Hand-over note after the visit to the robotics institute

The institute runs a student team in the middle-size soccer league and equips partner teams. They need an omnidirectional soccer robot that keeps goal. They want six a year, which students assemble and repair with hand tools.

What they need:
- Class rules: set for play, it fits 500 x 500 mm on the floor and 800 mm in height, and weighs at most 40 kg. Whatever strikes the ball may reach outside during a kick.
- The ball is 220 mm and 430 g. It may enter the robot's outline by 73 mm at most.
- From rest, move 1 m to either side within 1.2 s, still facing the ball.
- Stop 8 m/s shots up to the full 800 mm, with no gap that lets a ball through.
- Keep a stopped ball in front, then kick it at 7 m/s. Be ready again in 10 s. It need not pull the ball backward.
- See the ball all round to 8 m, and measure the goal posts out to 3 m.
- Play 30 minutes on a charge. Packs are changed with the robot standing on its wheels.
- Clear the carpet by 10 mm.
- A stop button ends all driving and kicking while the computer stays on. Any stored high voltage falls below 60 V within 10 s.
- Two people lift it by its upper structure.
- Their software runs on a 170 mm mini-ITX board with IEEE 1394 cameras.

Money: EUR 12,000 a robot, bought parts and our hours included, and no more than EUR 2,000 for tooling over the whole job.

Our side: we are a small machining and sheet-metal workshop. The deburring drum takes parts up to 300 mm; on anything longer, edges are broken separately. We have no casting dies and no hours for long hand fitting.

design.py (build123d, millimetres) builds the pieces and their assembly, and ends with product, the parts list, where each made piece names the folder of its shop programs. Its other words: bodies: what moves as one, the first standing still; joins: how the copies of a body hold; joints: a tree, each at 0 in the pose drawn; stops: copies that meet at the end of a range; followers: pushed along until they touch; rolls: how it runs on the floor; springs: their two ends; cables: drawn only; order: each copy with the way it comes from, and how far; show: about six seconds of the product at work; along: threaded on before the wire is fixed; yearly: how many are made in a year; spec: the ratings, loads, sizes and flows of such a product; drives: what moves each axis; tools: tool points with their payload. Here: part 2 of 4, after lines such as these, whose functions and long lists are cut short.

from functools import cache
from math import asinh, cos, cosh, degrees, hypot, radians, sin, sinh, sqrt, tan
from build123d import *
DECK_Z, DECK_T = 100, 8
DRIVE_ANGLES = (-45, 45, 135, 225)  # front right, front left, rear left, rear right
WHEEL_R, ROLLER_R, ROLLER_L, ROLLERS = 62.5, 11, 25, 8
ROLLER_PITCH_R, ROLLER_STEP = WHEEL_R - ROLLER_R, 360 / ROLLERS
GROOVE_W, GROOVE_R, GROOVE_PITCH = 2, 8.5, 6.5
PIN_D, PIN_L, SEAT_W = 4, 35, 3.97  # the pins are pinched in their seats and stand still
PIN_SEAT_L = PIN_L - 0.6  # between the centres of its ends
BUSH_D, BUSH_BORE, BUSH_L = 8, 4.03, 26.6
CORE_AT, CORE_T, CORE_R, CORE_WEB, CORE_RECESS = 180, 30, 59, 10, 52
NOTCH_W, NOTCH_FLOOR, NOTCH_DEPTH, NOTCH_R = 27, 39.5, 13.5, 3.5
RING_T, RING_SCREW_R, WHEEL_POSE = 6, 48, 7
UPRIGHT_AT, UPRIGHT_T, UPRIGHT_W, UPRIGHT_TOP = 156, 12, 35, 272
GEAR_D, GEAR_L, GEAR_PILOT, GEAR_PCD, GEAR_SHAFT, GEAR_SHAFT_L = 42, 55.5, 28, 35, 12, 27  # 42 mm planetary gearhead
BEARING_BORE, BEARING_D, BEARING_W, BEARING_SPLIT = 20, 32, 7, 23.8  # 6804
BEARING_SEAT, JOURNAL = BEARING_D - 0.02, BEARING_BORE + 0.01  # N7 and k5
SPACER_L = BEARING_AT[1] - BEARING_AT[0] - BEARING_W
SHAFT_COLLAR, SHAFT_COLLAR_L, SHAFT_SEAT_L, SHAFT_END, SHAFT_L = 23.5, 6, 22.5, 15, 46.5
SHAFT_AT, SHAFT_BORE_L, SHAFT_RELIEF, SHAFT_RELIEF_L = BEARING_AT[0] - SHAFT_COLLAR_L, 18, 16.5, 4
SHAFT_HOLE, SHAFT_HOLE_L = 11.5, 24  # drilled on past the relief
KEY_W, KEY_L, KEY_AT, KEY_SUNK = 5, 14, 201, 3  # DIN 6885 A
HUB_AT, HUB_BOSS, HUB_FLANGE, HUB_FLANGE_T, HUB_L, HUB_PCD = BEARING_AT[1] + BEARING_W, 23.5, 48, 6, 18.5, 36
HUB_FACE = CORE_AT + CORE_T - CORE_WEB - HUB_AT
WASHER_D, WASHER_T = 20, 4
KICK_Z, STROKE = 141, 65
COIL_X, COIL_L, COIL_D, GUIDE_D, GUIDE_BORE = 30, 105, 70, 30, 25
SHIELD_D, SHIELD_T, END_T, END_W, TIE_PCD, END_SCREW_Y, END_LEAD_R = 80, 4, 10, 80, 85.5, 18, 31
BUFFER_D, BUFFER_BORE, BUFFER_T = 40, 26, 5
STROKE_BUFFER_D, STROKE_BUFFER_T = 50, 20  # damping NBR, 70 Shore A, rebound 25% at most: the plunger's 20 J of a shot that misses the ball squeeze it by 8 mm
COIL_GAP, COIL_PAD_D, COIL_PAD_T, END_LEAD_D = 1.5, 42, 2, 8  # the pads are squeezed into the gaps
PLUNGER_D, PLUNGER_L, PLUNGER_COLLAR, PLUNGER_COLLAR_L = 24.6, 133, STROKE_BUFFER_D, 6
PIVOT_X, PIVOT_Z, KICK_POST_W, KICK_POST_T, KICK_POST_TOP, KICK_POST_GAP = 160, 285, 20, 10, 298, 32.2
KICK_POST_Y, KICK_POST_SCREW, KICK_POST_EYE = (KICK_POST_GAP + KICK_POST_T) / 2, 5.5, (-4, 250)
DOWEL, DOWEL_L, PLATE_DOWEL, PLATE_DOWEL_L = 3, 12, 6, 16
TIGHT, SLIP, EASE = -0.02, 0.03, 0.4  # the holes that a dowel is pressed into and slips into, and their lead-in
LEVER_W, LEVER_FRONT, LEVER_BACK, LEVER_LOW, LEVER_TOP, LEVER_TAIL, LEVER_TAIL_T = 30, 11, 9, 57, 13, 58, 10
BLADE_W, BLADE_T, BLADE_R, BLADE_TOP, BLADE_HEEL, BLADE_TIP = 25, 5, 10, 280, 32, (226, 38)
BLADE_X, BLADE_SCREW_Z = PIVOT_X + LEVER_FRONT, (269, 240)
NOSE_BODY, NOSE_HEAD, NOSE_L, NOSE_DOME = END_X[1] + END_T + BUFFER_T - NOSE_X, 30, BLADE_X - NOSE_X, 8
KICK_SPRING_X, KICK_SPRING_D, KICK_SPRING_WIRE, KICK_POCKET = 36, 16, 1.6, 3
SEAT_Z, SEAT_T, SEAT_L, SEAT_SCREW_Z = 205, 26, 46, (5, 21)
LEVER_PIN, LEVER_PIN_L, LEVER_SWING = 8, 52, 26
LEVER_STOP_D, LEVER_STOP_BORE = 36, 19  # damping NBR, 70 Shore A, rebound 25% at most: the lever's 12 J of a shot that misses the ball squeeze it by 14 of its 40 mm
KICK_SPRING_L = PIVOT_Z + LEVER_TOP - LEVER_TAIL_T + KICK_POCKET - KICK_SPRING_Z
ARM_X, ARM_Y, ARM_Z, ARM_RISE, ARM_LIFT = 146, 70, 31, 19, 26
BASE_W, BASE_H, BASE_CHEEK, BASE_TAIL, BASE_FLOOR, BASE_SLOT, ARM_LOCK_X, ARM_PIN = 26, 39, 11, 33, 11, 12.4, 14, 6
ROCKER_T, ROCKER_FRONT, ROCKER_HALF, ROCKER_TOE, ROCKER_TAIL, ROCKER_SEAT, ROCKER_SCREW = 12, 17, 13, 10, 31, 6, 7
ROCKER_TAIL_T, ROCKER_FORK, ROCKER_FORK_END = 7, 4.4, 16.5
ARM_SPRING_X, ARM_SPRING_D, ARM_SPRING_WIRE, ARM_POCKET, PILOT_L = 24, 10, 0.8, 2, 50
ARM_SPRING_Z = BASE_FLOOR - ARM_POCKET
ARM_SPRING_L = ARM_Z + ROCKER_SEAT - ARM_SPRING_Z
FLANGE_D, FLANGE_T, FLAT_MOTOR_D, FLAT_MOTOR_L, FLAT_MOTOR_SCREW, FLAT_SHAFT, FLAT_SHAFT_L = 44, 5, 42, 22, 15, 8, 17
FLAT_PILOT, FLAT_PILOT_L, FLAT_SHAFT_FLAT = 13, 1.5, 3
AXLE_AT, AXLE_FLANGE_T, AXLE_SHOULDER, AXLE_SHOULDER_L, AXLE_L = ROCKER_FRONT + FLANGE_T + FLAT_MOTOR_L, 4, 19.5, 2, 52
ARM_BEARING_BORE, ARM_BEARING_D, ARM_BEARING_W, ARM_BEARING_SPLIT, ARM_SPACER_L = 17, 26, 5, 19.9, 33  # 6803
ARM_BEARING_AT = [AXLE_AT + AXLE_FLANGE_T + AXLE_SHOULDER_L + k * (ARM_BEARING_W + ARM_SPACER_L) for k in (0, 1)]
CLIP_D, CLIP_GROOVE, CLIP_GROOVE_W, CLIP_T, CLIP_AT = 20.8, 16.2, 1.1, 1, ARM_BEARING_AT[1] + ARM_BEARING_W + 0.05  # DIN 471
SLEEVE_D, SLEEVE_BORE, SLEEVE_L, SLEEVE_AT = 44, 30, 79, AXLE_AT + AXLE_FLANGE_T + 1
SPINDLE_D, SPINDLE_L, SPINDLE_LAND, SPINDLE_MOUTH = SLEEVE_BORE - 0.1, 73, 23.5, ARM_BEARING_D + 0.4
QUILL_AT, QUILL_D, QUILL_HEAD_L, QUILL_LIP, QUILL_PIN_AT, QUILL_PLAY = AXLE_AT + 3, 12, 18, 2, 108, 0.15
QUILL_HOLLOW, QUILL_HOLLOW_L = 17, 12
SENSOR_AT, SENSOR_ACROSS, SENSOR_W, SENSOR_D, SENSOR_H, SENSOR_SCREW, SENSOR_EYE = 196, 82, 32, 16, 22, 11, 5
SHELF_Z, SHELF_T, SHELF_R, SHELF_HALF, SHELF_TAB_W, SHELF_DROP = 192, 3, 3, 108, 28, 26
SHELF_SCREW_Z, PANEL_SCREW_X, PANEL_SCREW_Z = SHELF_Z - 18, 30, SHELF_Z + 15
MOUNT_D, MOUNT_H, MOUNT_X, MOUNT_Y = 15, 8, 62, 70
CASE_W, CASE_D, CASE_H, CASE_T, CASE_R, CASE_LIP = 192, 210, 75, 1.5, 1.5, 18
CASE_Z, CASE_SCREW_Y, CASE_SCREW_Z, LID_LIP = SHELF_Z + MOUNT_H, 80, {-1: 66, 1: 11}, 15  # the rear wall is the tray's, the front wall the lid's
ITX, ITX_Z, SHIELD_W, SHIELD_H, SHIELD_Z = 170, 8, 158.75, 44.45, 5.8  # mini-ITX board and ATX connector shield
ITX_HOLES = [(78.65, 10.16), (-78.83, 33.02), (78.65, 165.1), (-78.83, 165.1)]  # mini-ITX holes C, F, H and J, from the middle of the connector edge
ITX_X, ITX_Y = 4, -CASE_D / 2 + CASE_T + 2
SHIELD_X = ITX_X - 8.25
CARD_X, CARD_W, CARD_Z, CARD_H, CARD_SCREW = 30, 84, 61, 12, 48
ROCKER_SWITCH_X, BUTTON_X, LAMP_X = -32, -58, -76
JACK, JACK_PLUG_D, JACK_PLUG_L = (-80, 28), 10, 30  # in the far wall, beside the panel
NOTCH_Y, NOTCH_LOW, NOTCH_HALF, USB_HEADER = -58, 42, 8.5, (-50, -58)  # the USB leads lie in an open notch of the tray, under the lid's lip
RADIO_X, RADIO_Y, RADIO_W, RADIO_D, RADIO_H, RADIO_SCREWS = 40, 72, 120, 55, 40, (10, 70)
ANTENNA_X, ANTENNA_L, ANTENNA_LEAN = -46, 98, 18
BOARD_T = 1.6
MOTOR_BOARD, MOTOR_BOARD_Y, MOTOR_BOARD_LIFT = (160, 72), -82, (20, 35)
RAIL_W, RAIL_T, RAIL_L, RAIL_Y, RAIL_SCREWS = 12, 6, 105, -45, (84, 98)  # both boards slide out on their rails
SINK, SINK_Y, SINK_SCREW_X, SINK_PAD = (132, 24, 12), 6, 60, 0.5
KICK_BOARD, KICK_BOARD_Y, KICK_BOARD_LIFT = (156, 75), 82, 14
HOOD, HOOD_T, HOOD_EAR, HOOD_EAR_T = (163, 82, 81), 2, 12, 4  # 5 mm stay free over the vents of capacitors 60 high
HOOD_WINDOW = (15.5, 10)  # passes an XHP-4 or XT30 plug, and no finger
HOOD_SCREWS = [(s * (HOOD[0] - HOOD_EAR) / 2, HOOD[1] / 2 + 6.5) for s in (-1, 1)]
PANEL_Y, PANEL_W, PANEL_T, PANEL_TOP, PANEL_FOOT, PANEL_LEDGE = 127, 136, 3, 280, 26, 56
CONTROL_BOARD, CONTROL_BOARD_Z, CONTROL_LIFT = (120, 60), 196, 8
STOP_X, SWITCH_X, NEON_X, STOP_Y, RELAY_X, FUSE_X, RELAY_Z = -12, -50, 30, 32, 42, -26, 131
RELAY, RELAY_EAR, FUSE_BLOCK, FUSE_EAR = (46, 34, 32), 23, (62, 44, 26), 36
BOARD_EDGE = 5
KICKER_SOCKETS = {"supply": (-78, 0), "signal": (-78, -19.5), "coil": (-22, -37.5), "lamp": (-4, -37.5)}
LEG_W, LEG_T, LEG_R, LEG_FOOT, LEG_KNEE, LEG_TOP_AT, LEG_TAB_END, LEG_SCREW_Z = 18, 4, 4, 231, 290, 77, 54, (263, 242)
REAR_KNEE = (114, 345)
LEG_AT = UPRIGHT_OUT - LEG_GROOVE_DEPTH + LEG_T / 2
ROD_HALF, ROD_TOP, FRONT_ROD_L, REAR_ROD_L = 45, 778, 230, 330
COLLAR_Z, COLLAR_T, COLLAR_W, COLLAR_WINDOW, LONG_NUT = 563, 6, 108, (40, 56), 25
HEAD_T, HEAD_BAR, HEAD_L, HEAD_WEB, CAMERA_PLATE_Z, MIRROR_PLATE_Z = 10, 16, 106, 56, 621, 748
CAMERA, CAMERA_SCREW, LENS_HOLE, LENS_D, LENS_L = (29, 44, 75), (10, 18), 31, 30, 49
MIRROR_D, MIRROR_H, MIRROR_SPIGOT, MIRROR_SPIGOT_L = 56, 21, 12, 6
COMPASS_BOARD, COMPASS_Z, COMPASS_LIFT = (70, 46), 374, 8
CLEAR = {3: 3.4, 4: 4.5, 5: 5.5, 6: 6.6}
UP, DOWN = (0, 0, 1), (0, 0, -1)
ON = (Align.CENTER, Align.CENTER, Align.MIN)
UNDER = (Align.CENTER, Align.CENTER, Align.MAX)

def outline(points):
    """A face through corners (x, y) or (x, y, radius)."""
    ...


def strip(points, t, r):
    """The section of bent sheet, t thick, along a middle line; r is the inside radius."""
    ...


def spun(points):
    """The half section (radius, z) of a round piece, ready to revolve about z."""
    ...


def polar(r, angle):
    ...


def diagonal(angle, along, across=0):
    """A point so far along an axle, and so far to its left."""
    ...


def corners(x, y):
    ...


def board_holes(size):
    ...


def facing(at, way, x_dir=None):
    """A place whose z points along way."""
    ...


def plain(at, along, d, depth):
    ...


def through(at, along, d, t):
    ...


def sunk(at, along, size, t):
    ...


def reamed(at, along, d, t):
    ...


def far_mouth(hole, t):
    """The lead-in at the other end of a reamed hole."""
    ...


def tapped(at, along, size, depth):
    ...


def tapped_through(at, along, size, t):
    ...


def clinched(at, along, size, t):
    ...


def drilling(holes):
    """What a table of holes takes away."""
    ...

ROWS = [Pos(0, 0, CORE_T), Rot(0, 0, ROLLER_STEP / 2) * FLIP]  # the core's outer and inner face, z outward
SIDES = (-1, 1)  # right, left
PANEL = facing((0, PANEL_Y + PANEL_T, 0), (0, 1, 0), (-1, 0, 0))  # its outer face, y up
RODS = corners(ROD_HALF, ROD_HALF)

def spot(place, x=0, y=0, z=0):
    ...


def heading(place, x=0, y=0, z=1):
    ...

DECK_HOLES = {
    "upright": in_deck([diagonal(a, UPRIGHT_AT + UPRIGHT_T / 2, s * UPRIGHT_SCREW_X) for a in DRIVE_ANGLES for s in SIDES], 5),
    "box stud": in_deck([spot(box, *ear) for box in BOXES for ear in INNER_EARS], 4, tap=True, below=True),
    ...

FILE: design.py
def make_inner_ring(bore=BEARING_BORE, split=BEARING_SPLIT, width=BEARING_W):
    with BuildPart() as ring:
        revolve(spun([(bore / 2, 0, 0.3), (split / 2, 0), (split / 2, width), (bore / 2, width, 0.3)]), Axis.Z)
    return ring.part


def make_outer_ring(d=BEARING_D, split=BEARING_SPLIT, width=BEARING_W):
    with BuildPart() as ring:
        revolve(spun([(split / 2 + 0.03, 0), (d / 2, 0, 0.3), (d / 2, width, 0.3), (split / 2 + 0.03, width)]), Axis.Z)
    return ring.part


SPACER_SECTION = [(BEARING_BORE / 2 + 0.1, 0), (SHAFT_COLLAR / 2, 0), (SHAFT_COLLAR / 2, SPACER_L), (BEARING_BORE / 2 + 0.1, SPACER_L)]


def make_bearing_spacer():
    with BuildPart() as spacer:
        revolve(spun(SPACER_SECTION), Axis.Z)
    return spacer.part


SHAFT_STEP = SHAFT_COLLAR_L + SHAFT_SEAT_L
SHAFT_SECTION = [
    (GEAR_SHAFT / 2 + 0.5, 0), (SHAFT_COLLAR / 2, 0), (SHAFT_COLLAR / 2, SHAFT_COLLAR_L), (JOURNAL / 2, SHAFT_COLLAR_L), (JOURNAL / 2, SHAFT_STEP - 0.5), (JOURNAL / 2 - 0.5, SHAFT_STEP),
    (SHAFT_END / 2 - 0.01, SHAFT_STEP), (SHAFT_END / 2 - 0.01, SHAFT_L - 0.5), (SHAFT_END / 2 - 0.51, SHAFT_L), (0, SHAFT_L), (0, SHAFT_HOLE_L), (SHAFT_HOLE / 2, SHAFT_HOLE_L),
    (SHAFT_HOLE / 2, SHAFT_BORE_L + SHAFT_RELIEF_L), (SHAFT_RELIEF / 2, SHAFT_BORE_L + SHAFT_RELIEF_L), (SHAFT_RELIEF / 2, SHAFT_BORE_L), (GEAR_SHAFT / 2 + 0.01, SHAFT_BORE_L), (GEAR_SHAFT / 2 + 0.01, 0.5)]
SHAFT_THREAD = tapped((0, 0, SHAFT_L), DOWN, 6, 13)
SHAFT_KEYWAY, HUB_KEYWAY = (4.02, GEAR_SHAFT / 2 + 1.8), (KEY_W + 0.02, SHAFT_END / 2 + 2.3)  # DIN 6885: width, reach from the axis


def make_wheel_shaft():
    with BuildPart() as shaft:
        revolve(spun(SHAFT_SECTION), Axis.Z)
        Box(SHAFT_KEYWAY[1], SHAFT_KEYWAY[0], SHAFT_BORE_L + 1, align=(Align.MIN, Align.CENTER, Align.MIN), mode=Mode.SUBTRACT)
        with BuildSketch(Plane.YZ.offset(SHAFT_END / 2 - KEY_SUNK)):
            with Locations((0, KEY_AT - SHAFT_AT)):
                SlotOverall(KEY_L, KEY_W, rotation=90)
        extrude(amount=KEY_W, mode=Mode.SUBTRACT)
        add(drilling([SHAFT_THREAD]), mode=Mode.SUBTRACT)
    return shaft.part


def make_key():
    with BuildPart() as key:
        with BuildSketch(Plane.YZ):
            SlotOverall(KEY_L, KEY_W, rotation=90)
        extrude(amount=KEY_W)
    return key.part


HUB_HOLES = [tapped_through((*polar(HUB_PCD / 2, a), HUB_FACE), DOWN, 4, HUB_FLANGE_T) for a in (45, 135, 225, 315)]
HUB_SECTION = [
    (SHAFT_END / 2 + 0.5, 0), (HUB_BOSS / 2, 0), (HUB_BOSS / 2, HUB_FACE - HUB_FLANGE_T), (HUB_FLANGE / 2, HUB_FACE - HUB_FLANGE_T), (HUB_FLANGE / 2, HUB_FACE), (HUB_BOSS / 2, HUB_FACE),
    (HUB_BOSS / 2, HUB_L - 0.5), (HUB_BOSS / 2 - 0.5, HUB_L), (SHAFT_END / 2, HUB_L), (SHAFT_END / 2, 0.5)]


def make_wheel_hub():
    with BuildPart() as hub:
        revolve(spun(HUB_SECTION), Axis.Z)
        Box(HUB_KEYWAY[1], HUB_KEYWAY[0], HUB_L, align=(Align.MIN, Align.CENTER, Align.MIN), mode=Mode.SUBTRACT)
        add(drilling(HUB_HOLES), mode=Mode.SUBTRACT)
    return hub.part


WASHER_SECTION = [(CLEAR[6] / 2, 0), (WASHER_D / 2, 0), (WASHER_D / 2, WASHER_T - 1), (WASHER_D / 2 - 1, WASHER_T), (CLEAR[6] / 2, WASHER_T)]


def make_wheel_washer():
    with BuildPart() as washer:
        revolve(spun(WASHER_SECTION), Axis.Z)
    return washer.part


LUGS = [polar(RING_SCREW_R, (k + 0.5) * ROLLER_STEP) for k in range(ROLLERS)]
CORE_BORE = HUB_BOSS + 0.1
CORE_SECTION = [(CORE_RECESS / 2, 0), (CORE_R, 0), (CORE_R, CORE_T), (CORE_BORE / 2, CORE_T), (CORE_BORE / 2, CORE_T - CORE_WEB + 0.6), (CORE_BORE / 2 + 0.6, CORE_T - CORE_WEB), (CORE_RECESS / 2, CORE_T - CORE_WEB)]
CORE_HOLES = [through((*h["at"][:2], CORE_T), DOWN, CLEAR[4], CORE_WEB) for h in HUB_HOLES]
LUG_PILOT = (3.3, 12)


def make_wheel_core():
    with BuildPart() as core:
        revolve(spun(CORE_SECTION), Axis.Z)
        for row in ROWS:
            with BuildSketch(Plane(row)):  # the rollers' notches
                with PolarLocations(NOTCH_FLOOR + NOTCH_W / 2, ROLLERS):
                    RectangleRounded(NOTCH_W, NOTCH_W, NOTCH_R)
            extrude(amount=-NOTCH_DEPTH, mode=Mode.SUBTRACT)
            with BuildSketch(Plane(row)):  # the seats of their pins
                with PolarLocations(ROLLER_PITCH_R, ROLLERS):
                    SlotCenterToCenter(PIN_SEAT_L, SEAT_W, rotation=90)
            extrude(amount=-SEAT_W, mode=Mode.SUBTRACT)
            add(drilling([plain(spot(row, *lug), heading(row, z=-1), *LUG_PILOT) for lug in LUGS]), mode=Mode.SUBTRACT)
        add(drilling(CORE_HOLES), mode=Mode.SUBTRACT)
    return core.part


RING_HOLES = [through((*lug, RING_T), DOWN, CLEAR[4], RING_T) for lug in LUGS]


def make_wheel_ring():
    with BuildPart() as ring:
        with BuildSketch():
            Circle(CORE_R)
            Circle(CORE_RECESS / 2, mode=Mode.SUBTRACT)
            with PolarLocations(NOTCH_FLOOR + NOTCH_W / 2, ROLLERS):
                RectangleRounded(NOTCH_W, NOTCH_W, NOTCH_R, mode=Mode.SUBTRACT)
        extrude(amount=RING_T)
        add(drilling(RING_HOLES), mode=Mode.SUBTRACT)
    return ring.part


ROLLER_END_R = sqrt(WHEEL_R**2 - ROLLER_L**2 / 4) - ROLLER_PITCH_R


def make_roller():
    with BuildPart() as roller:
        with BuildSketch(Plane.XZ):
            with BuildLine():  # the barrel follows the wheel's circle
                ThreePointArc((ROLLER_END_R, -ROLLER_L / 2), (ROLLER_R, 0), (ROLLER_END_R, ROLLER_L / 2))
                Polyline((ROLLER_END_R, ROLLER_L / 2), (BUSH_D / 2, ROLLER_L / 2), (BUSH_D / 2, -ROLLER_L / 2), (ROLLER_END_R, -ROLLER_L / 2))
            make_face()
            with Locations([(GROOVE_R + 2, k * GROOVE_PITCH) for k in (-1, 0, 1)]):
                Rectangle(4, GROOVE_W, mode=Mode.SUBTRACT)
        revolve(axis=Axis.Z)
    return roller.part


def make_roller_bush():
    with BuildPart() as bush:
        Cylinder(BUSH_D / 2, BUSH_L)
        Hole(BUSH_BORE / 2)
    return bush.part


# ---- Kicker
TIE_RODS = [polar(TIE_PCD / 2, a) for a in (45, 135, 225, 315)]
END_HOLES = [*(through((*p, END_T), DOWN, CLEAR[5], END_T) for p in TIE_RODS), through((END_LEAD_R, 0, END_T), DOWN, END_LEAD_D, END_T)]
END_THREADS = [tapped((s * END_SCREW_Y, DECK_Z - KICK_Z, END_T / 2), (0, 1, 0), 5, 10) for s in SIDES]
END_DOWEL = reamed((0, DECK_Z - KICK_Z, END_T / 2), (0, 1, 0), PLATE_DOWEL + TIGHT, PLATE_DOWEL_L - DECK_T + 1)


def end_outline(low=DECK_Z - KICK_Z):
    return [(-END_W / 2, low), (END_W / 2, low), (END_W / 2, END_W / 2, 6), (-END_W / 2, END_W / 2, 6)]


def make_end_plate():
    with BuildPart() as plate:
        extrude(outline(end_outline()), END_T)
        Hole(GUIDE_D / 2 + 0.1)
        add(drilling([*END_HOLES, *END_THREADS, END_DOWEL]), mode=Mode.SUBTRACT)
    return plate.part


def tube_part(d, bore, length):
    with BuildPart() as tube:
        with BuildSketch():
            Circle(d / 2)
            Circle(bore / 2, mode=Mode.SUBTRACT)
        extrude(amount=length)
    return tube.part


def make_shield():
    return tube_part(SHIELD_D, SHIELD_D - 2 * SHIELD_T, COIL_L)


def make_guide_tube():
    return tube_part(GUIDE_D, GUIDE_BORE, COIL_L + 2 * END_T)


def make_coil():
    return tube_part(COIL_D, GUIDE_D + 0.2, COIL_L - 2 * COIL_GAP)


def make_coil_pad():
    return tube_part(COIL_PAD_D, GUIDE_D + 0.4, COIL_PAD_T)


def make_lead_bush():
    r = END_LEAD_D / 2
    with BuildPart() as bush:
        revolve(spun([(2.5, -1), (r + 1.5, -1), (r + 1.5, 0), (r - 0.1, 0), (r - 0.1, END_T), (2.5, END_T)]), Axis.Z)
    return bush.part


def make_stroke_buffer():
    return tube_part(STROKE_BUFFER_D, BUFFER_BORE, STROKE_BUFFER_T)


def make_buffer():
    return tube_part(BUFFER_D, BUFFER_BORE, BUFFER_T)


PLUNGER_SECTION = [(0, -PLUNGER_COLLAR_L), (PLUNGER_COLLAR / 2 - 1, -PLUNGER_COLLAR_L), (PLUNGER_COLLAR / 2, 1 - PLUNGER_COLLAR_L), (PLUNGER_COLLAR / 2, 0), (PLUNGER_D / 2, 0, 0.6),
                   (PLUNGER_D / 2, PLUNGER_L - 0.8), (PLUNGER_D / 2 - 0.8, PLUNGER_L), (0, PLUNGER_L)]
PLUNGER_THREAD, NOSE_THREAD = tapped((0, 0, PLUNGER_L), DOWN, 8, 16), tapped((0, 0, 0), UP, 8, 22)
NOSE_SECTION = [(0, 0), (PLUNGER_D / 2 - 0.8, 0), (PLUNGER_D / 2, 0.8), (PLUNGER_D / 2, NOSE_BODY), (NOSE_HEAD / 2, NOSE_BODY), (NOSE_HEAD / 2, NOSE_L, NOSE_DOME), (0, NOSE_L)]


def make_plunger():
    with BuildPart() as plunger:
        revolve(spun(PLUNGER_SECTION), Axis.Z)
        add(drilling([PLUNGER_THREAD]), mode=Mode.SUBTRACT)
    return plunger.part


def make_nose():
    with BuildPart() as nose:
        revolve(spun(NOSE_SECTION), Axis.Z)
        add(drilling([NOSE_THREAD]), mode=Mode.SUBTRACT)
    return nose.part


PIVOT_HOLE = reamed((0, -KICK_POST_T / 2, PIVOT_Z - DECK_Z), (0, 1, 0), LEVER_PIN + SLIP, KICK_POST_T)
SEAT_DOWEL_Z = sum(SEAT_SCREW_Z) / 2
KICK_POST_HOLES = {
    "pivot": [PIVOT_HOLE],
    "lock": [tapped((0, 0, KICK_POST_TOP - DECK_Z), DOWN, 4, 11)],
    "eye": [through((KICK_POST_EYE[0], -KICK_POST_T / 2, KICK_POST_EYE[1] - DECK_Z), (0, 1, 0), 5, KICK_POST_T)],
    "seat": [through((KICK_POST_W / 2, 0, SEAT_Z + z - DECK_Z), (-1, 0, 0), CLEAR[4], KICK_POST_W) for z in SEAT_SCREW_Z],
    "deck": [tapped((s * KICK_POST_SCREW, 0, 0), UP, 5, 14) for s in SIDES],
    "dowel": [reamed((0, 0, 0), UP, DOWEL + TIGHT, DOWEL_L / 2), reamed((-KICK_POST_W / 2, 0, SEAT_Z + SEAT_DOWEL_Z - DECK_Z), (1, 0, 0), DOWEL + SLIP, DOWEL_L / 2)],
}


def make_kicker_post():
    with BuildPart() as post:
        Box(KICK_POST_W, KICK_POST_T, KICK_POST_TOP - DECK_Z, align=ON)
        add(drilling(sum(KICK_POST_HOLES.values(), [])), mode=Mode.SUBTRACT)
    return post.part


def make_hinge_pin(d, length):
    with BuildPart() as pin:
        revolve(spun([(0, -length), (d / 2 - 0.5, -length), (d / 2, 1 - length), (d / 2, 0), (0.75 * d, 0), (0.75 * d, d / 3, 0.5), (0, d / 3)]), Axis.Z)
    return pin.part


TAIL_UNDER = LEVER_TOP - LEVER_TAIL_T
LEVER_OUTLINE = [(LEVER_FRONT, -LEVER_LOW, 1), (LEVER_FRONT, LEVER_TOP, 4), (-LEVER_TAIL, LEVER_TOP, 2), (-LEVER_TAIL, TAIL_UNDER, 1), (-LEVER_BACK, TAIL_UNDER, 7), (-LEVER_BACK, -LEVER_LOW, 4)]
LEVER_BORE = reamed((0, 0, LEVER_W / 2), DOWN, 10, LEVER_W)
LEVER_HOLES = [LEVER_BORE, far_mouth(LEVER_BORE, LEVER_W)]
LEVER_THREADS = [tapped((LEVER_FRONT, z - PIVOT_Z, 0), (-1, 0, 0), 6, 13) for z in BLADE_SCREW_Z]
KICK_POCKET_D = KICK_SPRING_D + 1


def make_lever_head():
    with BuildPart() as head:
        extrude(outline(LEVER_OUTLINE), LEVER_W / 2, both=True)
        with BuildSketch(Plane.XZ.offset(-TAIL_UNDER)):
            with Locations((-KICK_SPRING_X, 0)):
                Circle(KICK_POCKET_D / 2)
        extrude(amount=-KICK_POCKET, mode=Mode.SUBTRACT)
        add(drilling(LEVER_HOLES + LEVER_THREADS), mode=Mode.SUBTRACT)
    return head.part


def make_blade():
    middle = LEVER_FRONT + BLADE_T / 2
    line = [(middle, BLADE_TOP - PIVOT_Z), (middle, BLADE_HEEL - PIVOT_Z), (BLADE_TIP[0] - PIVOT_X, BLADE_TIP[1] - PIVOT_Z)]
    with BuildPart() as blade:
        extrude(strip(line, BLADE_T, BLADE_R), BLADE_W / 2, both=True)
        add(drilling([through(h["at"], (1, 0, 0), CLEAR[6], BLADE_T) for h in LEVER_THREADS]), mode=Mode.SUBTRACT)
    return blade.part


SEAT_THREADS = [tapped((0, s * KICK_POST_Y, z), (-1, 0, 0), 4, 12) for s in SIDES for z in SEAT_SCREW_Z]
SEAT_DOWELS = [reamed((0, s * KICK_POST_Y, SEAT_DOWEL_Z), (-1, 0, 0), DOWEL + TIGHT, DOWEL_L / 2) for s in SIDES]
SEAT_HALF, SEAT_POCKET_X = KICK_POST_Y + KICK_POST_T / 2, KICK_POST_W / 2 - KICK_SPRING_X
SEAT_OUTLINE = [(0, -SEAT_HALF), (0, SEAT_HALF), (-SEAT_L, SEAT_HALF, 10), (-SEAT_L, -SEAT_HALF, 10)]


def make_spring_seat():
    with BuildPart() as seat:
        extrude(outline(SEAT_OUTLINE), SEAT_T)
        with Locations((SEAT_POCKET_X, 0, SEAT_T)):
            Cylinder(KICK_POCKET_D / 2, KICK_POCKET, align=UNDER, mode=Mode.SUBTRACT)
        add(drilling(SEAT_THREADS + SEAT_DOWELS), mode=Mode.SUBTRACT)
    return seat.part


LEVER_STOP_H = PIVOT_Z + TAIL_UNDER / cos(radians(LEVER_SWING)) - KICK_SPRING_X * tan(radians(LEVER_SWING)) - SEAT_Z - SEAT_T


def make_lever_stop():
    """A rubber sleeve round the spring, cut to the slope of the lever's tail. It catches the lever when the plunger has stopped."""
    with BuildPart() as stop:
        Cylinder(LEVER_STOP_D / 2, 2 * LEVER_STOP_H, align=ON)
        Hole(LEVER_STOP_BORE / 2)
        split(bisect_by=Plane(Pos(0, 0, LEVER_STOP_H) * Rot(0, -LEVER_SWING, 0)), keep=Keep.BOTTOM)
    return stop.part


def make_kicker_spring():
    return tube_part(KICK_SPRING_D, KICK_SPRING_D - 2 * KICK_SPRING_WIRE, KICK_SPRING_L)


def make_lever_bush():
    with BuildPart() as bush:
        revolve(spun([(4.02, -9.7), (4.3, -10), (4.7, -10), (5.02, -9.5), (5.02, 0), (7.5, 0), (7.5, 1), (4.4, 1), (4.02, 0.6)]), Axis.Z)
    return bush.part


# ---- Ball arms
BASE_OUTLINE = [(x, y, 3) for x, y in ((BASE_CHEEK, -BASE_W / 2), (BASE_CHEEK, BASE_W / 2), (-BASE_TAIL, BASE_W / 2), (-BASE_TAIL, -BASE_W / 2))]
BASE_THREADS = [tapped_through((0, 0, 0), UP, 6, BASE_FLOOR), tapped_through((-ARM_LOCK_X, 0, 0), UP, 5, BASE_FLOOR), tapped_through((-ARM_SPRING_X, 0, 0), UP, 4, ARM_SPRING_Z)]
BASE_LOCK = tapped((0, (BASE_W + BASE_SLOT) / 4, BASE_H), DOWN, 3, 6.5)
BASE_BORE = reamed((0, -BASE_W / 2, ARM_Z), (0, 1, 0), ARM_PIN + SLIP, BASE_W)
ARM_POCKET_D = ARM_SPRING_D + 1


def make_arm_base():
    with BuildPart() as base:
        extrude(outline(BASE_OUTLINE), BASE_H)
        with Locations((-BASE_CHEEK, 0, BASE_FLOOR)):
            Box(BASE_TAIL, BASE_W, BASE_H, align=(Align.MAX, Align.CENTER, Align.MIN), mode=Mode.SUBTRACT)
        fork = [(BASE_SLOT / 2, BASE_FLOOR), (BASE_SLOT / 2, BASE_H - EASE), (BASE_SLOT / 2 + EASE, BASE_H)]
        extrude(Plane.YZ * outline(fork + [(-y, z) for y, z in fork[::-1]]), BASE_CHEEK, both=True, mode=Mode.SUBTRACT)
        with Locations((-ARM_SPRING_X, 0, BASE_FLOOR)):
            Cylinder(ARM_POCKET_D / 2, ARM_POCKET, align=UNDER, mode=Mode.SUBTRACT)
        add(drilling([BASE_LOCK, BASE_BORE, *BASE_THREADS]), mode=Mode.SUBTRACT)
    return base.part


ROCKER_DROP = ARM_Z - BASE_FLOOR
ROCKER_OUTLINE = [
    (3, -ROCKER_DROP), (ROCKER_TOE, -ROCKER_DROP), diagonal(ARM_RISE, ROCKER_FRONT, -ROCKER_HALF), diagonal(ARM_RISE, ROCKER_FRONT, ROCKER_HALF),  # the toe rests on the base's floor
    (-14, ROCKER_SEAT + ROCKER_TAIL_T), (-ROCKER_TAIL, ROCKER_SEAT + ROCKER_TAIL_T, 2), (-ROCKER_TAIL, ROCKER_SEAT), (-14, ROCKER_SEAT, 3.5),
    diagonal(-ARM_LIFT, -ROCKER_TOE, -ROCKER_DROP), diagonal(-ARM_LIFT, -3, -ROCKER_DROP)]  # and the heel, when the arm is lifted
ROCKER_BORE = reamed((0, 0, ROCKER_T / 2), DOWN, 8, ROCKER_T)
ROCKER_THREADS = [tapped((*diagonal(ARM_RISE, ROCKER_FRONT, s * ROCKER_SCREW), 0), (*polar(-1, ARM_RISE), 0), 4, 8.5) for s in SIDES]


def make_rocker():
    with BuildPart() as rocker:
        extrude(outline(ROCKER_OUTLINE), ROCKER_T / 2, both=True)
        with BuildSketch(Plane.XZ.offset(-ROCKER_SEAT)):  # the tail straddles the spring's pilot
            with Locations((-ROCKER_TAIL, 0)):
                SlotOverall(2 * (ROCKER_TAIL - ROCKER_FORK_END), ROCKER_FORK)
        extrude(amount=ROCKER_TAIL_T + 1, both=True, mode=Mode.SUBTRACT)
        add(drilling([ROCKER_BORE, *ROCKER_THREADS]), mode=Mode.SUBTRACT)
    return rocker.part


def make_arm_bush():
    with BuildPart() as bush:
        add(tube_part(8.04, ARM_PIN + 0.04, ROCKER_T))
        chamfer(bush.edges().filter_by(GeomType.CIRCLE), 0.3)
    return bush.part


def make_arm_spring():
    return tube_part(ARM_SPRING_D, ARM_SPRING_D - 2 * ARM_SPRING_WIRE, ARM_SPRING_L)


FLAT_MOTOR_SCREWS = [polar(FLAT_MOTOR_SCREW, a) for a in (45, 135, 225, 315)]
FLANGE_HOLES = {"rocker": [sunk((0, s * ROCKER_SCREW, FLANGE_T), DOWN, 4, FLANGE_T) for s in SIDES], "motor": [sunk((*p, 0), UP, 3, FLANGE_T) for p in FLAT_MOTOR_SCREWS]}


def make_arm_flange():
    with BuildPart() as flange:
        Cylinder(FLANGE_D / 2, FLANGE_T, align=ON)
        add(drilling(sum(FLANGE_HOLES.values(), [])), mode=Mode.SUBTRACT)
    return flange.part


FLAT_MOTOR_HOLES = [tapped((*p, z), way, 3, 7.5) for z, way in ((0, UP), (FLAT_MOTOR_L, DOWN)) for p in FLAT_MOTOR_SCREWS]


def make_flat_motor():
    with BuildPart() as motor:
        revolve(spun([(0, 0), (FLAT_MOTOR_D / 2, 0, 1), (FLAT_MOTOR_D / 2, FLAT_MOTOR_L, 0.5), (FLAT_PILOT / 2 - 0.02, FLAT_MOTOR_L), (FLAT_PILOT / 2 - 0.02, FLAT_MOTOR_L + FLAT_PILOT_L, 0.3),
                      (FLAT_SHAFT / 2 + 0.02, FLAT_MOTOR_L + FLAT_PILOT_L), (FLAT_SHAFT / 2 + 0.02, 4), (0, 4)]), Axis.Z)
        add(drilling(FLAT_MOTOR_HOLES), mode=Mode.SUBTRACT)
    return motor.part


def make_flat_shaft():
    end = FLAT_MOTOR_L + FLAT_SHAFT_L
    with BuildPart() as shaft:
        revolve(spun([(0, 4.05), (FLAT_SHAFT / 2 - 0.01, 4.05), (FLAT_SHAFT / 2 - 0.01, end - 0.4), (FLAT_SHAFT / 2 - 0.4, end), (0, end)]), Axis.Z)
        with Locations((FLAT_SHAFT_FLAT, 0, end)):
            Box(2, FLAT_SHAFT, FLAT_SHAFT_L - 2.5, align=(Align.MIN, Align.CENTER, Align.MAX), mode=Mode.SUBTRACT)
    return shaft.part


AXLE_D, AXLE_STEP = ARM_BEARING_BORE - 0.02, AXLE_FLANGE_T + AXLE_SHOULDER_L
AXLE_SECTION = [(FLAT_PILOT / 2 + EASE, 0), (FLAT_MOTOR_D / 2, 0), (FLAT_MOTOR_D / 2, AXLE_FLANGE_T), (AXLE_SHOULDER / 2, AXLE_FLANGE_T, 0.5), (AXLE_SHOULDER / 2, AXLE_STEP), (AXLE_D / 2, AXLE_STEP),
                (AXLE_D / 2, AXLE_L - 0.5), (AXLE_D / 2 - 0.5, AXLE_L), (FLAT_PILOT / 2, AXLE_L), (FLAT_PILOT / 2, EASE)]
AXLE_HOLES = [sunk((*p, AXLE_FLANGE_T), DOWN, 3, AXLE_FLANGE_T) for p in FLAT_MOTOR_SCREWS]


def make_roller_axle():
    with BuildPart() as axle:
        revolve(spun(AXLE_SECTION), Axis.Z)
        with BuildSketch(Plane.XY.offset(CLIP_AT - AXLE_AT)):
            Circle(CLIP_D / 2)
            Circle(CLIP_GROOVE / 2, mode=Mode.SUBTRACT)
        extrude(amount=CLIP_GROOVE_W, mode=Mode.SUBTRACT)
        add(drilling(AXLE_HOLES), mode=Mode.SUBTRACT)
    return axle.part


ARM_SPACER_BORE = ARM_BEARING_BORE + 0.2


def make_roller_spacer():
    return tube_part(AXLE_SHOULDER, ARM_SPACER_BORE, ARM_SPACER_L)


def make_circlip():
    with BuildPart() as clip:
        add(tube_part(CLIP_D, CLIP_GROOVE, CLIP_T))
        Box(CLIP_D, 2, CLIP_T, align=(Align.MIN, Align.CENTER, Align.MIN), mode=Mode.SUBTRACT)
    return clip.part


SPINDLE_SEAT, LAND_ENDS = ARM_BEARING_D - 0.02, (ARM_BEARING_AT[0] + ARM_BEARING_W - SLEEVE_AT, ARM_BEARING_AT[1] - SLEEVE_AT)  # N7
SPINDLE_SECTION = [
    (SPINDLE_SEAT / 2 + EASE, 0), (SPINDLE_D / 2, 0), (SPINDLE_D / 2, SPINDLE_L), (SPINDLE_MOUTH / 2 + EASE, SPINDLE_L), (SPINDLE_MOUTH / 2, SPINDLE_L - EASE), (SPINDLE_MOUTH / 2, LAND_ENDS[1] + ARM_BEARING_W + 2),
    (SPINDLE_SEAT / 2, LAND_ENDS[1] + ARM_BEARING_W + 1), (SPINDLE_SEAT / 2, LAND_ENDS[1]), (SPINDLE_LAND / 2, LAND_ENDS[1]), (SPINDLE_LAND / 2, LAND_ENDS[0]), (SPINDLE_SEAT / 2, LAND_ENDS[0]), (SPINDLE_SEAT / 2, EASE)]
SPINDLE_HOLES = [plain((s * SPINDLE_D / 2, 0, QUILL_PIN_AT - SLEEVE_AT), (-s, 0, 0), DOWEL + 0.1, 3) for s in SIDES]


def make_spindle():
    with BuildPart() as spindle:
        revolve(spun(SPINDLE_SECTION), Axis.Z)
        add(drilling(SPINDLE_HOLES), mode=Mode.SUBTRACT)
    return spindle.part


QUILL_HEAD = SPINDLE_MOUTH - 0.5

QUILL_HOLE = through((QUILL_HEAD / 2, 0, QUILL_PIN_AT - QUILL_AT), (-1, 0, 0), DOWEL + QUILL_PLAY, QUILL_HEAD)  # the sleeve shuts the pin in


def make_quill():
    lip = SLEEVE_AT + SPINDLE_L - QUILL_AT
    neck, end = lip - QUILL_HEAD_L, lip + QUILL_LIP
    with BuildPart() as quill:
        revolve(spun([(0, 0), (QUILL_D / 2 - 0.5, 0), (QUILL_D / 2, 0.5), (QUILL_D / 2, neck, 2), (QUILL_HEAD / 2, neck, 1), (QUILL_HEAD / 2, lip), (SPINDLE_D / 2, lip), (SPINDLE_D / 2, end, 1),
                      (QUILL_HOLLOW / 2, end), (QUILL_HOLLOW / 2, end - QUILL_HOLLOW_L, 2), (0, end - QUILL_HOLLOW_L)]), Axis.Z)
        with BuildSketch():  # takes the motor's shaft and its flat
            Circle(FLAT_SHAFT / 2 + QUILL_PLAY)
            with Locations((FLAT_SHAFT_FLAT + QUILL_PLAY, 0)):
                Rectangle(FLAT_SHAFT, FLAT_SHAFT, align=(Align.MIN, Align.CENTER), mode=Mode.SUBTRACT)
        extrude(amount=AXLE_AT + FLAT_SHAFT_L + 1 - QUILL_AT, mode=Mode.SUBTRACT)
        add(drilling([QUILL_HOLE]), mode=Mode.SUBTRACT)
    return quill.part


def make_sleeve():
    return tube_part(SLEEVE_D, SLEEVE_BORE, SLEEVE_L)


SENSOR_EYES = [facing((SENSOR_D / 2 - 10, s * SENSOR_EYE, -SENSOR_H + 8), (1, 0, 0), (0, 0, 1)) for s in SIDES]


def make_sensor_housing():
    with BuildPart() as housing:
        Box(SENSOR_D, SENSOR_W, SENSOR_H, align=UNDER)
        fillet(housing.edges().filter_by(Axis.Z), 4)
        with Locations(SENSOR_EYES):
            Cylinder(2.6, SENSOR_D, align=ON, mode=Mode.SUBTRACT)
            with Locations((0, 0, 1)):
                Cylinder(3.2, SENSOR_D, align=UNDER, mode=Mode.SUBTRACT)
        add(drilling([plain((0, s * SENSOR_SCREW, 0), DOWN, 2.3, 9.5) for s in SIDES]), mode=Mode.SUBTRACT)
    return housing.part


def make_led():
    with BuildPart() as led:
        revolve(spun([(0, 0), (2.9, 0), (2.9, 1), (2.5, 1), (2.5, 8.6, 2.45), (0, 8.6)]), Axis.Z)
        with GridLocations(2.5, 0, 2, 1):
            Box(0.5, 0.5, 4, align=UNDER)
    return led.part


# ---- Bay
SHELF_HOLES = {
    "mount": [clinched((x, y, SHELF_Z), DOWN, 4, SHELF_T) for x, y in corners(MOUNT_X, MOUNT_Y)],
    "upright": [clinched((*polar(UPRIGHT_AT, a), SHELF_SCREW_Z), (*polar(-1, a), 0), 5, SHELF_T) for a in DRIVE_ANGLES],
    "panel": [clinched((s * PANEL_SCREW_X, PANEL_Y, PANEL_SCREW_Z), (0, -1, 0), 4, SHELF_T) for s in SIDES],
}


def make_shelf():
    under, middle = SHELF_Z - SHELF_T, SHELF_Z - SHELF_T / 2
    with BuildPart() as shelf:
        with BuildSketch(Plane.XY.offset(under)):
            RectangleRounded(2 * SHELF_HALF, 2 * SHELF_HALF, 24)
            RectangleRounded(2 * MOUNT_X - 34, 2 * MOUNT_Y, 12, mode=Mode.SUBTRACT)  # air for the boards
        extrude(amount=SHELF_T)
        for angle, reach, half, end in [(a, UPRIGHT_AT, SHELF_TAB_W / 2, SHELF_Z - SHELF_DROP) for a in DRIVE_ANGLES] + [(90, PANEL_Y, PANEL_SCREW_X + 12, under + SHELF_DROP)]:
            line = [(reach - 30, middle), (reach - SHELF_T / 2, middle), (reach - SHELF_T / 2, end)]
            extrude(Rot(0, 0, angle) * (Plane.XZ * strip(line, SHELF_T, SHELF_R)), half, both=True)
        add(drilling(sum(SHELF_HOLES.values(), [])), mode=Mode.SUBTRACT)
    return shelf.part


MOUNT_THREAD = tapped((0, 0, MOUNT_H), DOWN, 4, 5)


def make_rubber_mount():
    with BuildPart() as mount:
        revolve(spun([(0, -6), (2, -6), (2, 0), (MOUNT_D / 2, 0), (MOUNT_D / 2, MOUNT_H), (0, MOUNT_H)]), Axis.Z)
        with Locations((0, 0, MOUNT_H)):
            Cylinder(2, MOUNT_THREAD["tap_depth"] + 1, align=UNDER, mode=Mode.SUBTRACT)
    return mount.part


CASE_FRONT = facing((0, -CASE_D / 2, 0), (0, -1, 0), (1, 0, 0))  # the connector face, y up
TRAY_HALF = CASE_W / 2 - CASE_T
LIP_HOLES = [clinched((s * TRAY_HALF, y * CASE_SCREW_Y, CASE_SCREW_Z[s]), (-s, 0, 0), 3, CASE_T) for s in SIDES for y in SIDES]
ITX_SCREWS = [(ITX_X + x, ITX_Y + y) for x, y in ITX_HOLES]
CARD_SCREWS = [(CARD_X + s * CARD_SCREW, CARD_Z) for s in SIDES]


def vents():
    """Air goes in at one side of the case and out at the other"""
    with BuildSketch() as slots:
        with Locations((0, 42)):
            with GridLocations(10, 0, 9, 1):
                SlotOverall(32, 4, rotation=90)
    return slots.sketch


def notch(inset, top):
    return outline([(-NOTCH_HALF + inset, top), (-NOTCH_HALF + inset, NOTCH_LOW + inset, 4 - inset), (NOTCH_HALF - inset, NOTCH_LOW + inset, 4 - inset), (NOTCH_HALF - inset, top)])


def make_case_tray():
    wall, top, slots = CASE_D / 2 - CASE_T / 2, CASE_H - CASE_T - 0.3, vents()
    with BuildPart() as tray:
        extrude(Plane.YZ * strip([(-wall, top), (-wall, CASE_T / 2), (wall, CASE_T / 2), (wall, top)], CASE_T, CASE_R), TRAY_HALF - CASE_T - CASE_R, both=True)
        lip = TRAY_HALF - CASE_T / 2
        extrude(Plane.XZ * strip([(-lip, top - CASE_R), (-lip, CASE_T / 2), (lip, CASE_T / 2), (lip, CASE_LIP)], CASE_T, CASE_R), CASE_D / 2 - 8, both=True)
        with BuildSketch(Plane.YZ.offset(-TRAY_HALF)):
            add([Pos(0, -4) * slots, Pos(NOTCH_Y, 0) * notch(0, CASE_H)])
        extrude(amount=CASE_T, mode=Mode.SUBTRACT)
        with BuildSketch(Plane(CASE_FRONT)):
            with Locations((SHIELD_X, SHIELD_Z + SHIELD_H / 2)):
                Rectangle(SHIELD_W, SHIELD_H)
            with Locations((CARD_X, CARD_Z)):
                RectangleRounded(CARD_W, CARD_H, 1)
            with Locations(CARD_SCREWS):
                Circle(CLEAR[3] / 2)
            with Locations((ROCKER_SWITCH_X, CARD_Z)):
                Rectangle(9.2, 13.2)
            with Locations((BUTTON_X, CARD_Z)):
                Circle(3.6)
            with Locations((LAMP_X, CARD_Z)):
                Circle(2.6)
        extrude(amount=-CASE_T, mode=Mode.SUBTRACT)
        with BuildSketch():
            with Locations(corners(MOUNT_X, MOUNT_Y)):
                Circle(CLEAR[4] / 2)
            with Locations(ITX_SCREWS):
                Circle(2.1)
        extrude(amount=CASE_T, mode=Mode.SUBTRACT)
        add(drilling([*LIP_HOLES, through((JACK[0], CASE_D / 2, JACK[1]), (0, -1, 0), 8.2, CASE_T)]), mode=Mode.SUBTRACT)
    return tray.part


def make_notch_trim():
    top = CASE_H - LID_LIP - 1
    with BuildPart() as trim:
        extrude(notch(-2, top), 1)
        extrude(notch(0.05, top), -CASE_T - 1)
        extrude(notch(1, top), 2 * CASE_T, both=True, mode=Mode.SUBTRACT)
    return trim.part


def make_case_lid():
    wall, top, slots = CASE_W / 2 - CASE_T / 2, CASE_H - CASE_T / 2, vents()
    with BuildPart() as lid:
        extrude(Plane.XZ * strip([(-wall, CASE_H - LID_LIP), (-wall, top), (wall, top), (wall, 2)], CASE_T, CASE_R), CASE_D / 2, both=True)
        extrude(Plane.YZ * slots, CASE_W, mode=Mode.SUBTRACT)
        add(drilling([*(through(Vector(h["at"]) - Vector(h["along"]) * CASE_T, h["along"], CLEAR[3], CASE_T) for h in LIP_HOLES),
                      *(through((x, RADIO_Y, CASE_H), DOWN, CLEAR[4], CASE_T) for x in RADIO_SCREWS)]), mode=Mode.SUBTRACT)
    return lid.part


def make_mainboard():
    with BuildPart() as board:
        with BuildSketch():
            with Locations((0, ITX / 2)):
                Rectangle(ITX, ITX)
            with Locations(ITX_HOLES):
                Circle(2, mode=Mode.SUBTRACT)
        extrude(amount=BOARD_T)
        with Locations((0, 150, BOARD_T)):  # memory
            with GridLocations(0, 10, 1, 2):
                Box(133, 4, 30, align=ON)
        with Locations((-74, 110, BOARD_T)):  # plug-in supply
            Box(12, 45, 32, align=ON)
        with Locations((USB_HEADER[0] - ITX_X, USB_HEADER[1] - ITX_Y, BOARD_T)):  # two headers, for four USB leads
            Box(12, 16, 9, align=ON)
        with Locations((20, 96, BOARD_T)):  # processor cooler and its fan
            Box(60, 60, 34, align=ON)
        with Locations((20, 96, BOARD_T + 34)):
            Cylinder(28, 10, align=UNDER, mode=Mode.SUBTRACT)
            Cylinder(12, 10, align=UNDER)
    return board.part


PORTS = [(-68, 14, 13, 13), (-68, 30, 13, 13), (-42, 13, 28, 10), (-42, 30, 28, 10), (-12, 13, 20, 10), (-12, 30, 20, 10), (14, 10, 14, 6), (14, 18, 14, 6), (14, 31, 15, 13),
         (36, 10, 14, 6), (36, 18, 14, 6), (36, 31, 15, 13), (62, 10, 7, 7), (62, 22, 7, 7), (62, 34, 7, 7)]  # x, y, width and height of each socket


def make_ports():
    with BuildPart() as ports:
        with Locations((0, SHIELD_H / 2, 0)):
            Box(SHIELD_W - 0.4, SHIELD_H - 0.4, CASE_T + 1, align=UNDER)
        with Locations((-2, ITX_Z + BOARD_T - SHIELD_Z, -CASE_T - 1)):
            Box(144, 37, 22, align=(Align.CENTER, Align.MIN, Align.MAX))
        for x, y, w, h in PORTS:
            with Locations((x, y, 0)):
                Box(w, h, 18, mode=Mode.SUBTRACT)
    return ports.part


CARD_THREADS = [tapped((s * CARD_SCREW, 0, 0), DOWN, 3, 5) for s in SIDES]
CARD_PORTS = (-22, 0, 22)


def make_camera_card():
    with BuildPart() as card:
        Box(2 * CARD_SCREW + 10, CARD_H + 4, 8, align=UNDER)
        Box(CARD_W - 1, CARD_H - 1, CASE_T, align=ON)
        with Locations((0, -4, -8)):
            Box(CARD_W, BOARD_T, 60, align=UNDER)
        with Locations([(x, 0, 0) for x in CARD_PORTS]):
            Box(12, 6, 12, mode=Mode.SUBTRACT)
        add(drilling(CARD_THREADS), mode=Mode.SUBTRACT)
    return card.part


def make_rocker_switch():
    with BuildPart() as switch:
        Box(9, 13, 14, align=UNDER)
        for s in SIDES:  # sprung barbs
            extrude(Plane.YZ * outline([(s * 6.5, -CASE_T), (s * 7.2, -CASE_T), (s * 6.5, -8)]), 2, both=True)
        Box(11, 15, 1.5, align=ON)
        extrude(Plane.YZ * outline([(-5, 1.5), (5, 1.5), (5, 5), (0, 3), (-5, 2.5)]), 3.5, both=True)
    return switch.part


def make_jack():
    with BuildPart() as jack:
        revolve(spun([(0, -14), (4, -14), (4, 0), (5.5, 0), (5.5, 2), (2.8, 2), (2.8, -8), (0, -8)]), Axis.Z)
    return jack.part


def make_jack_plug():
    with BuildPart() as plug:
        revolve(spun([(0, -7.5), (2.75, -7.5), (2.75, 2), (JACK_PLUG_D / 2, 2), (JACK_PLUG_D / 2, JACK_PLUG_L - 8), (3, JACK_PLUG_L), (0, JACK_PLUG_L)]), Axis.Z)
    return plug.part


def make_push_button():
    with BuildPart() as button:
        revolve(spun([(0, -14), (3.5, -14), (3.5, 0), (5, 0), (5, 1.8), (3.5, 1.8), (3.5, 3), (2, 3), (2, 8), (0, 8)]), Axis.Z)
    return button.part


RADIO_THREADS = [tapped((x - RADIO_X, 0, 0), UP, 4, 8) for x in RADIO_SCREWS]


def make_radio():
    with BuildPart() as radio:
        Box(RADIO_W, RADIO_D, RADIO_H, align=ON)
        fillet(radio.edges().filter_by(Axis.Y), 2)
        with Locations(Plane.XZ.offset(RADIO_D / 2)):  # the screws of its cover
            with Locations([(x, RADIO_H / 2 + z) for x, z in corners(RADIO_W / 2 - 9, RADIO_H / 2 - 8)]):
                Cylinder(2.5, 4, mode=Mode.SUBTRACT)
        add(drilling(RADIO_THREADS), mode=Mode.SUBTRACT)
    return radio.part


def make_antenna():
    with BuildPart() as antenna:
        Cylinder(4.5, 5, align=ON)
        with Locations(Pos(0, 0, 3) * Rot(0, ANTENNA_LEAN, 0)):
            Cone(3, 2, ANTENNA_L - 3, align=ON)
    return antenna.part


def board_part(size, holes):
    with BuildPart() as board:
        with BuildSketch():
            RectangleRounded(*size, 2)
            with Locations(holes):
                Circle(1.6, mode=Mode.SUBTRACT)
        extrude(amount=BOARD_T)
    return board.part


SINK_SCREWS = [(s * SINK_SCREW_X, SINK_Y) for s in SIDES]
COMPASS_HOLES = board_holes(COMPASS_BOARD)[:2]


def make_motor_board():
    return board_part(MOTOR_BOARD, board_holes(MOTOR_BOARD) + SINK_SCREWS)


def make_kicker_board():
    return board_part(KICK_BOARD, board_holes(KICK_BOARD))


def make_control_board():
    return board_part(CONTROL_BOARD, board_holes(CONTROL_BOARD))


def make_compass_board():
    return board_part(COMPASS_BOARD, COMPASS_HOLES)


RAIL_THREADS = [tapped_through((0, RAIL_T / 2, RAIL_Y - MOTOR_BOARD_Y + s * (MOTOR_BOARD[1] / 2 - BOARD_EDGE)), (0, -1, 0), 3, RAIL_T) for s in SIDES]
RAIL_HOLES = [through((0, RAIL_T / 2, z), (0, -1, 0), CLEAR[4], RAIL_T) for z in RAIL_SCREWS]


def make_board_rail():
    with BuildPart() as rail:
        Box(RAIL_W, RAIL_T, RAIL_L, align=ON)
        add(drilling(RAIL_THREADS + RAIL_HOLES), mode=Mode.SUBTRACT)
    return rail.part


SINK_THREADS = [tapped((s * SINK_SCREW_X, 0, 0), DOWN, 3, 8) for s in SIDES]


def make_heat_sink():
    with BuildPart() as sink:
        Box(*SINK, align=UNDER)
        with Locations((0, 0, -3)):
            with GridLocations(6, 0, 19, 1):
                Box(4, SINK[1], SINK[2], align=UNDER, mode=Mode.SUBTRACT)
        add(drilling(SINK_THREADS), mode=Mode.SUBTRACT)
    return sink.part


def make_thermal_pad():
    with BuildPart() as pad:
        with BuildSketch():
            RectangleRounded(*SINK[:2], 1)
            with GridLocations(2 * SINK_SCREW_X, 0, 2, 1):
                Circle(CLEAR[3] / 2, mode=Mode.SUBTRACT)
        extrude(amount=SINK_PAD)
    return pad.part


def hood_plan():
    """The outline of the hood and its floor, with the two ears."""
    with BuildSketch() as plan:
        RectangleRounded(*HOOD[:2], 3)
        with Locations([(x, y - HOOD_EAR / 2) for x, y in HOOD_SCREWS]):
            RectangleRounded(HOOD_EAR, 2 * HOOD_EAR, 3)
        with Locations(HOOD_SCREWS):
            Circle(CLEAR[3] / 2, mode=Mode.SUBTRACT)
    return plan.sketch


def make_hood_floor():
    plan = hood_plan()
    with BuildPart() as floor:
        extrude(plan, HOOD_T)
        with Locations(board_holes(KICK_BOARD)):
            Cylinder(4, KICK_BOARD_LIFT, align=ON)
            Hole(1.15)
    return floor.part


def make_hood():
    plan = hood_plan()
    with BuildPart() as hood:
        Box(*HOOD, align=ON)
        fillet(hood.edges().filter_by(Axis.Z), 3)
        extrude(plan, HOOD_EAR_T)
        with BuildSketch():
            RectangleRounded(HOOD[0] - 2 * HOOD_T, HOOD[1] - 2 * HOOD_T, 1)
        extrude(amount=HOOD[2] - HOOD_T, mode=Mode.SUBTRACT)
        for plane, names, across, depth in ((Plane.YZ, ("supply", "signal"), 1, -HOOD[0]), (Plane.XZ, ("coil", "lamp"), 0, HOOD[1])):
            with BuildSketch(plane):  # windows for the plugs
                with Locations([(KICKER_SOCKETS[name][across], KICK_BOARD_LIFT + BOARD_T + 3.5 - HOOD_T) for name in names]):
                    RectangleRounded(*HOOD_WINDOW, 1)
            extrude(amount=depth, mode=Mode.SUBTRACT)
        with BuildSketch(Plane.XY.offset(HOOD[2])):  # vents
            with GridLocations(10, 0, 13, 1):
                SlotOverall(40, 2.5, rotation=90)
        extrude(amount=-HOOD_T, mode=Mode.SUBTRACT)
    return hood.part


PANEL_HOLES = {
    "board": [tapped_through(spot(PANEL, x, CONTROL_BOARD_Z + y), (0, -1, 0), 3, PANEL_T) for x, y in board_holes(CONTROL_BOARD)],
    "relay": [clinched(spot(PANEL, -RELAY_X, RELAY_Z + RELAY_EAR), (0, -1, 0), 4, PANEL_T)],
    "fuse": [clinched(spot(PANEL, -FUSE_X + s * FUSE_EAR, RELAY_Z), (0, -1, 0), 4, PANEL_T) for s in SIDES],
}


def make_panel():
    wall = PANEL_Y + PANEL_T / 2
    line = [(PANEL_Y + PANEL_FOOT, DECK_Z + PANEL_T / 2), (wall, DECK_Z + PANEL_T / 2), (wall, PANEL_TOP - PANEL_T / 2), (PANEL_Y + PANEL_LEDGE, PANEL_TOP - PANEL_T / 2)]
    with BuildPart() as panel:
        extrude(Plane.YZ * strip(line, PANEL_T, SHELF_R), PANEL_W / 2, both=True)
        add(drilling([
            *(through(h["at"], UP, CLEAR[4], PANEL_T) for h in DECK_HOLES["panel"]),
            *(through(h["at"], (0, 1, 0), CLEAR[4], PANEL_T) for h in SHELF_HOLES["panel"]),
            through((STOP_X, PANEL_Y + STOP_Y, PANEL_TOP), DOWN, 22.3, PANEL_T),  # IEC 60947-5-1 cut-out
            through((SWITCH_X, PANEL_Y + STOP_Y, PANEL_TOP), DOWN, 12.3, PANEL_T),
            through((NEON_X, PANEL_Y + STOP_Y, PANEL_TOP), DOWN, 10.3, PANEL_T),
            *sum(PANEL_HOLES.values(), [])]), mode=Mode.SUBTRACT)
    return panel.part


def make_stop_button():
    with BuildPart() as button:
        revolve(spun([(0, -44), (11, -44), (11, 0), (14.5, 0), (14.5, 10), (9, 10), (9, 18), (20, 18), (20, 32, 9), (0, 32)]), Axis.Z)
    return button.part


def make_main_switch():
    with BuildPart() as switch:
        revolve(spun([(0, 0), (9, 0), (9, 3), (0, 3)]), Axis.Z)
        revolve(spun([(0, -30), (6, -30), (6, 9), (2, 9), (3, 24, 2), (0, 24)]), Axis.Z)
    return switch.part


def make_bank_lamp():
    with BuildPart() as lamp:
        revolve(spun([(0, -28), (5, -28), (5, 0), (7, 0), (7, 2), (5.5, 2), (5.5, 9, 4), (0, 9)]), Axis.Z)
    return lamp.part


def ring_nut(d, across, height):
    with BuildPart() as nut:
        with BuildSketch():
            RegularPolygon(across / 2, 6, major_radius=False)
            Circle(d / 2, mode=Mode.SUBTRACT)
        extrude(amount=height)
    return nut.part


def make_relay():
    with BuildPart() as relay:
        Box(*RELAY, align=ON)
        fillet(relay.edges().filter_by(Axis.Y), 2)
        with BuildSketch():
            with Locations((0, RELAY_EAR - 7)):
                RectangleRounded(14, 26, 4)
            with Locations((0, RELAY_EAR)):
                Circle(CLEAR[4] / 2, mode=Mode.SUBTRACT)
        extrude(amount=2)
    return relay.part


def make_fuse_holder():
    with BuildPart() as holder:
        Box(*FUSE_BLOCK, align=ON)
        fillet(holder.edges().filter_by(Axis.X).group_by(Axis.Z)[-1], 4)
        with BuildSketch():
            RectangleRounded(2 * FUSE_EAR + 10, 14, 4)
            with GridLocations(2 * FUSE_EAR, 0, 2, 1):
                Circle(CLEAR[4] / 2, mode=Mode.SUBTRACT)
        extrude(amount=2)
        with Locations((-6, 6, FUSE_BLOCK[2])):  # the fuses' grips
            with GridLocations(8, 0, 5, 1):
                Box(5, 19, 4, align=ON)
    return holder.part


# ---- Tower and head
LEG_HOLES = [through((ROD_HALF * sqrt(2), 0, COLLAR_Z), DOWN, CLEAR[5], LEG_T), *(through((LEG_AT + LEG_T / 2, 0, z), (-1, 0, 0), CLEAR[5], LEG_T) for z in LEG_SCREW_Z)]


def leg_part(*knees):
    tab = COLLAR_Z - LEG_T / 2
    with BuildPart() as leg:
        extrude(Plane.XZ * strip([(LEG_AT, LEG_FOOT), (LEG_AT, LEG_KNEE), *knees, (LEG_TOP_AT, tab), (LEG_TAB_END, tab)], LEG_T, LEG_R), LEG_W / 2, both=True)
        add(drilling(LEG_HOLES), mode=Mode.SUBTRACT)
    return leg.part


def make_front_leg():
    return leg_part()


def make_rear_leg():
    return leg_part(REAR_KNEE)


def rod_holes(t, rods=RODS):
    return [through((*p, t), DOWN, 5.2, t) for p in rods]


def make_collar():
    with BuildPart() as collar:
        with BuildSketch():
            RectangleRounded(COLLAR_W, COLLAR_W, 6)
            RectangleRounded(*COLLAR_WINDOW, 4, mode=Mode.SUBTRACT)
        extrude(amount=COLLAR_T)
        add(drilling(rod_holes(COLLAR_T)), mode=Mode.SUBTRACT)
    return collar.part


def head_outline():
    inner, outer = ROD_HALF - HEAD_BAR / 2, ROD_HALF + HEAD_BAR / 2
    right = [(HEAD_L / 2, -outer, 2), (HEAD_L / 2, -inner, 2), (HEAD_WEB / 2, -inner, 5), (HEAD_WEB / 2, inner, 5), (HEAD_L / 2, inner, 2), (HEAD_L / 2, outer, 2)]
    return outline(right + [(-x, -y, r) for x, y, r in right])


CAMERA_HOLES = [through((*p, HEAD_T), DOWN, CLEAR[3], HEAD_T) for p in corners(*CAMERA_SCREW)]
MIRROR_SEAT = reamed((0, 0, HEAD_T), DOWN, MIRROR_SPIGOT, HEAD_T)


def make_camera_plate():
    with BuildPart() as plate:
        extrude(head_outline(), HEAD_T)
        Hole(LENS_HOLE / 2)
        add(drilling(rod_holes(HEAD_T) + CAMERA_HOLES), mode=Mode.SUBTRACT)
    return plate.part


def make_mirror_plate():
    with BuildPart() as plate:
        extrude(head_outline(), HEAD_T)
        add(drilling([*rod_holes(HEAD_T), MIRROR_SEAT]), mode=Mode.SUBTRACT)
    return plate.part
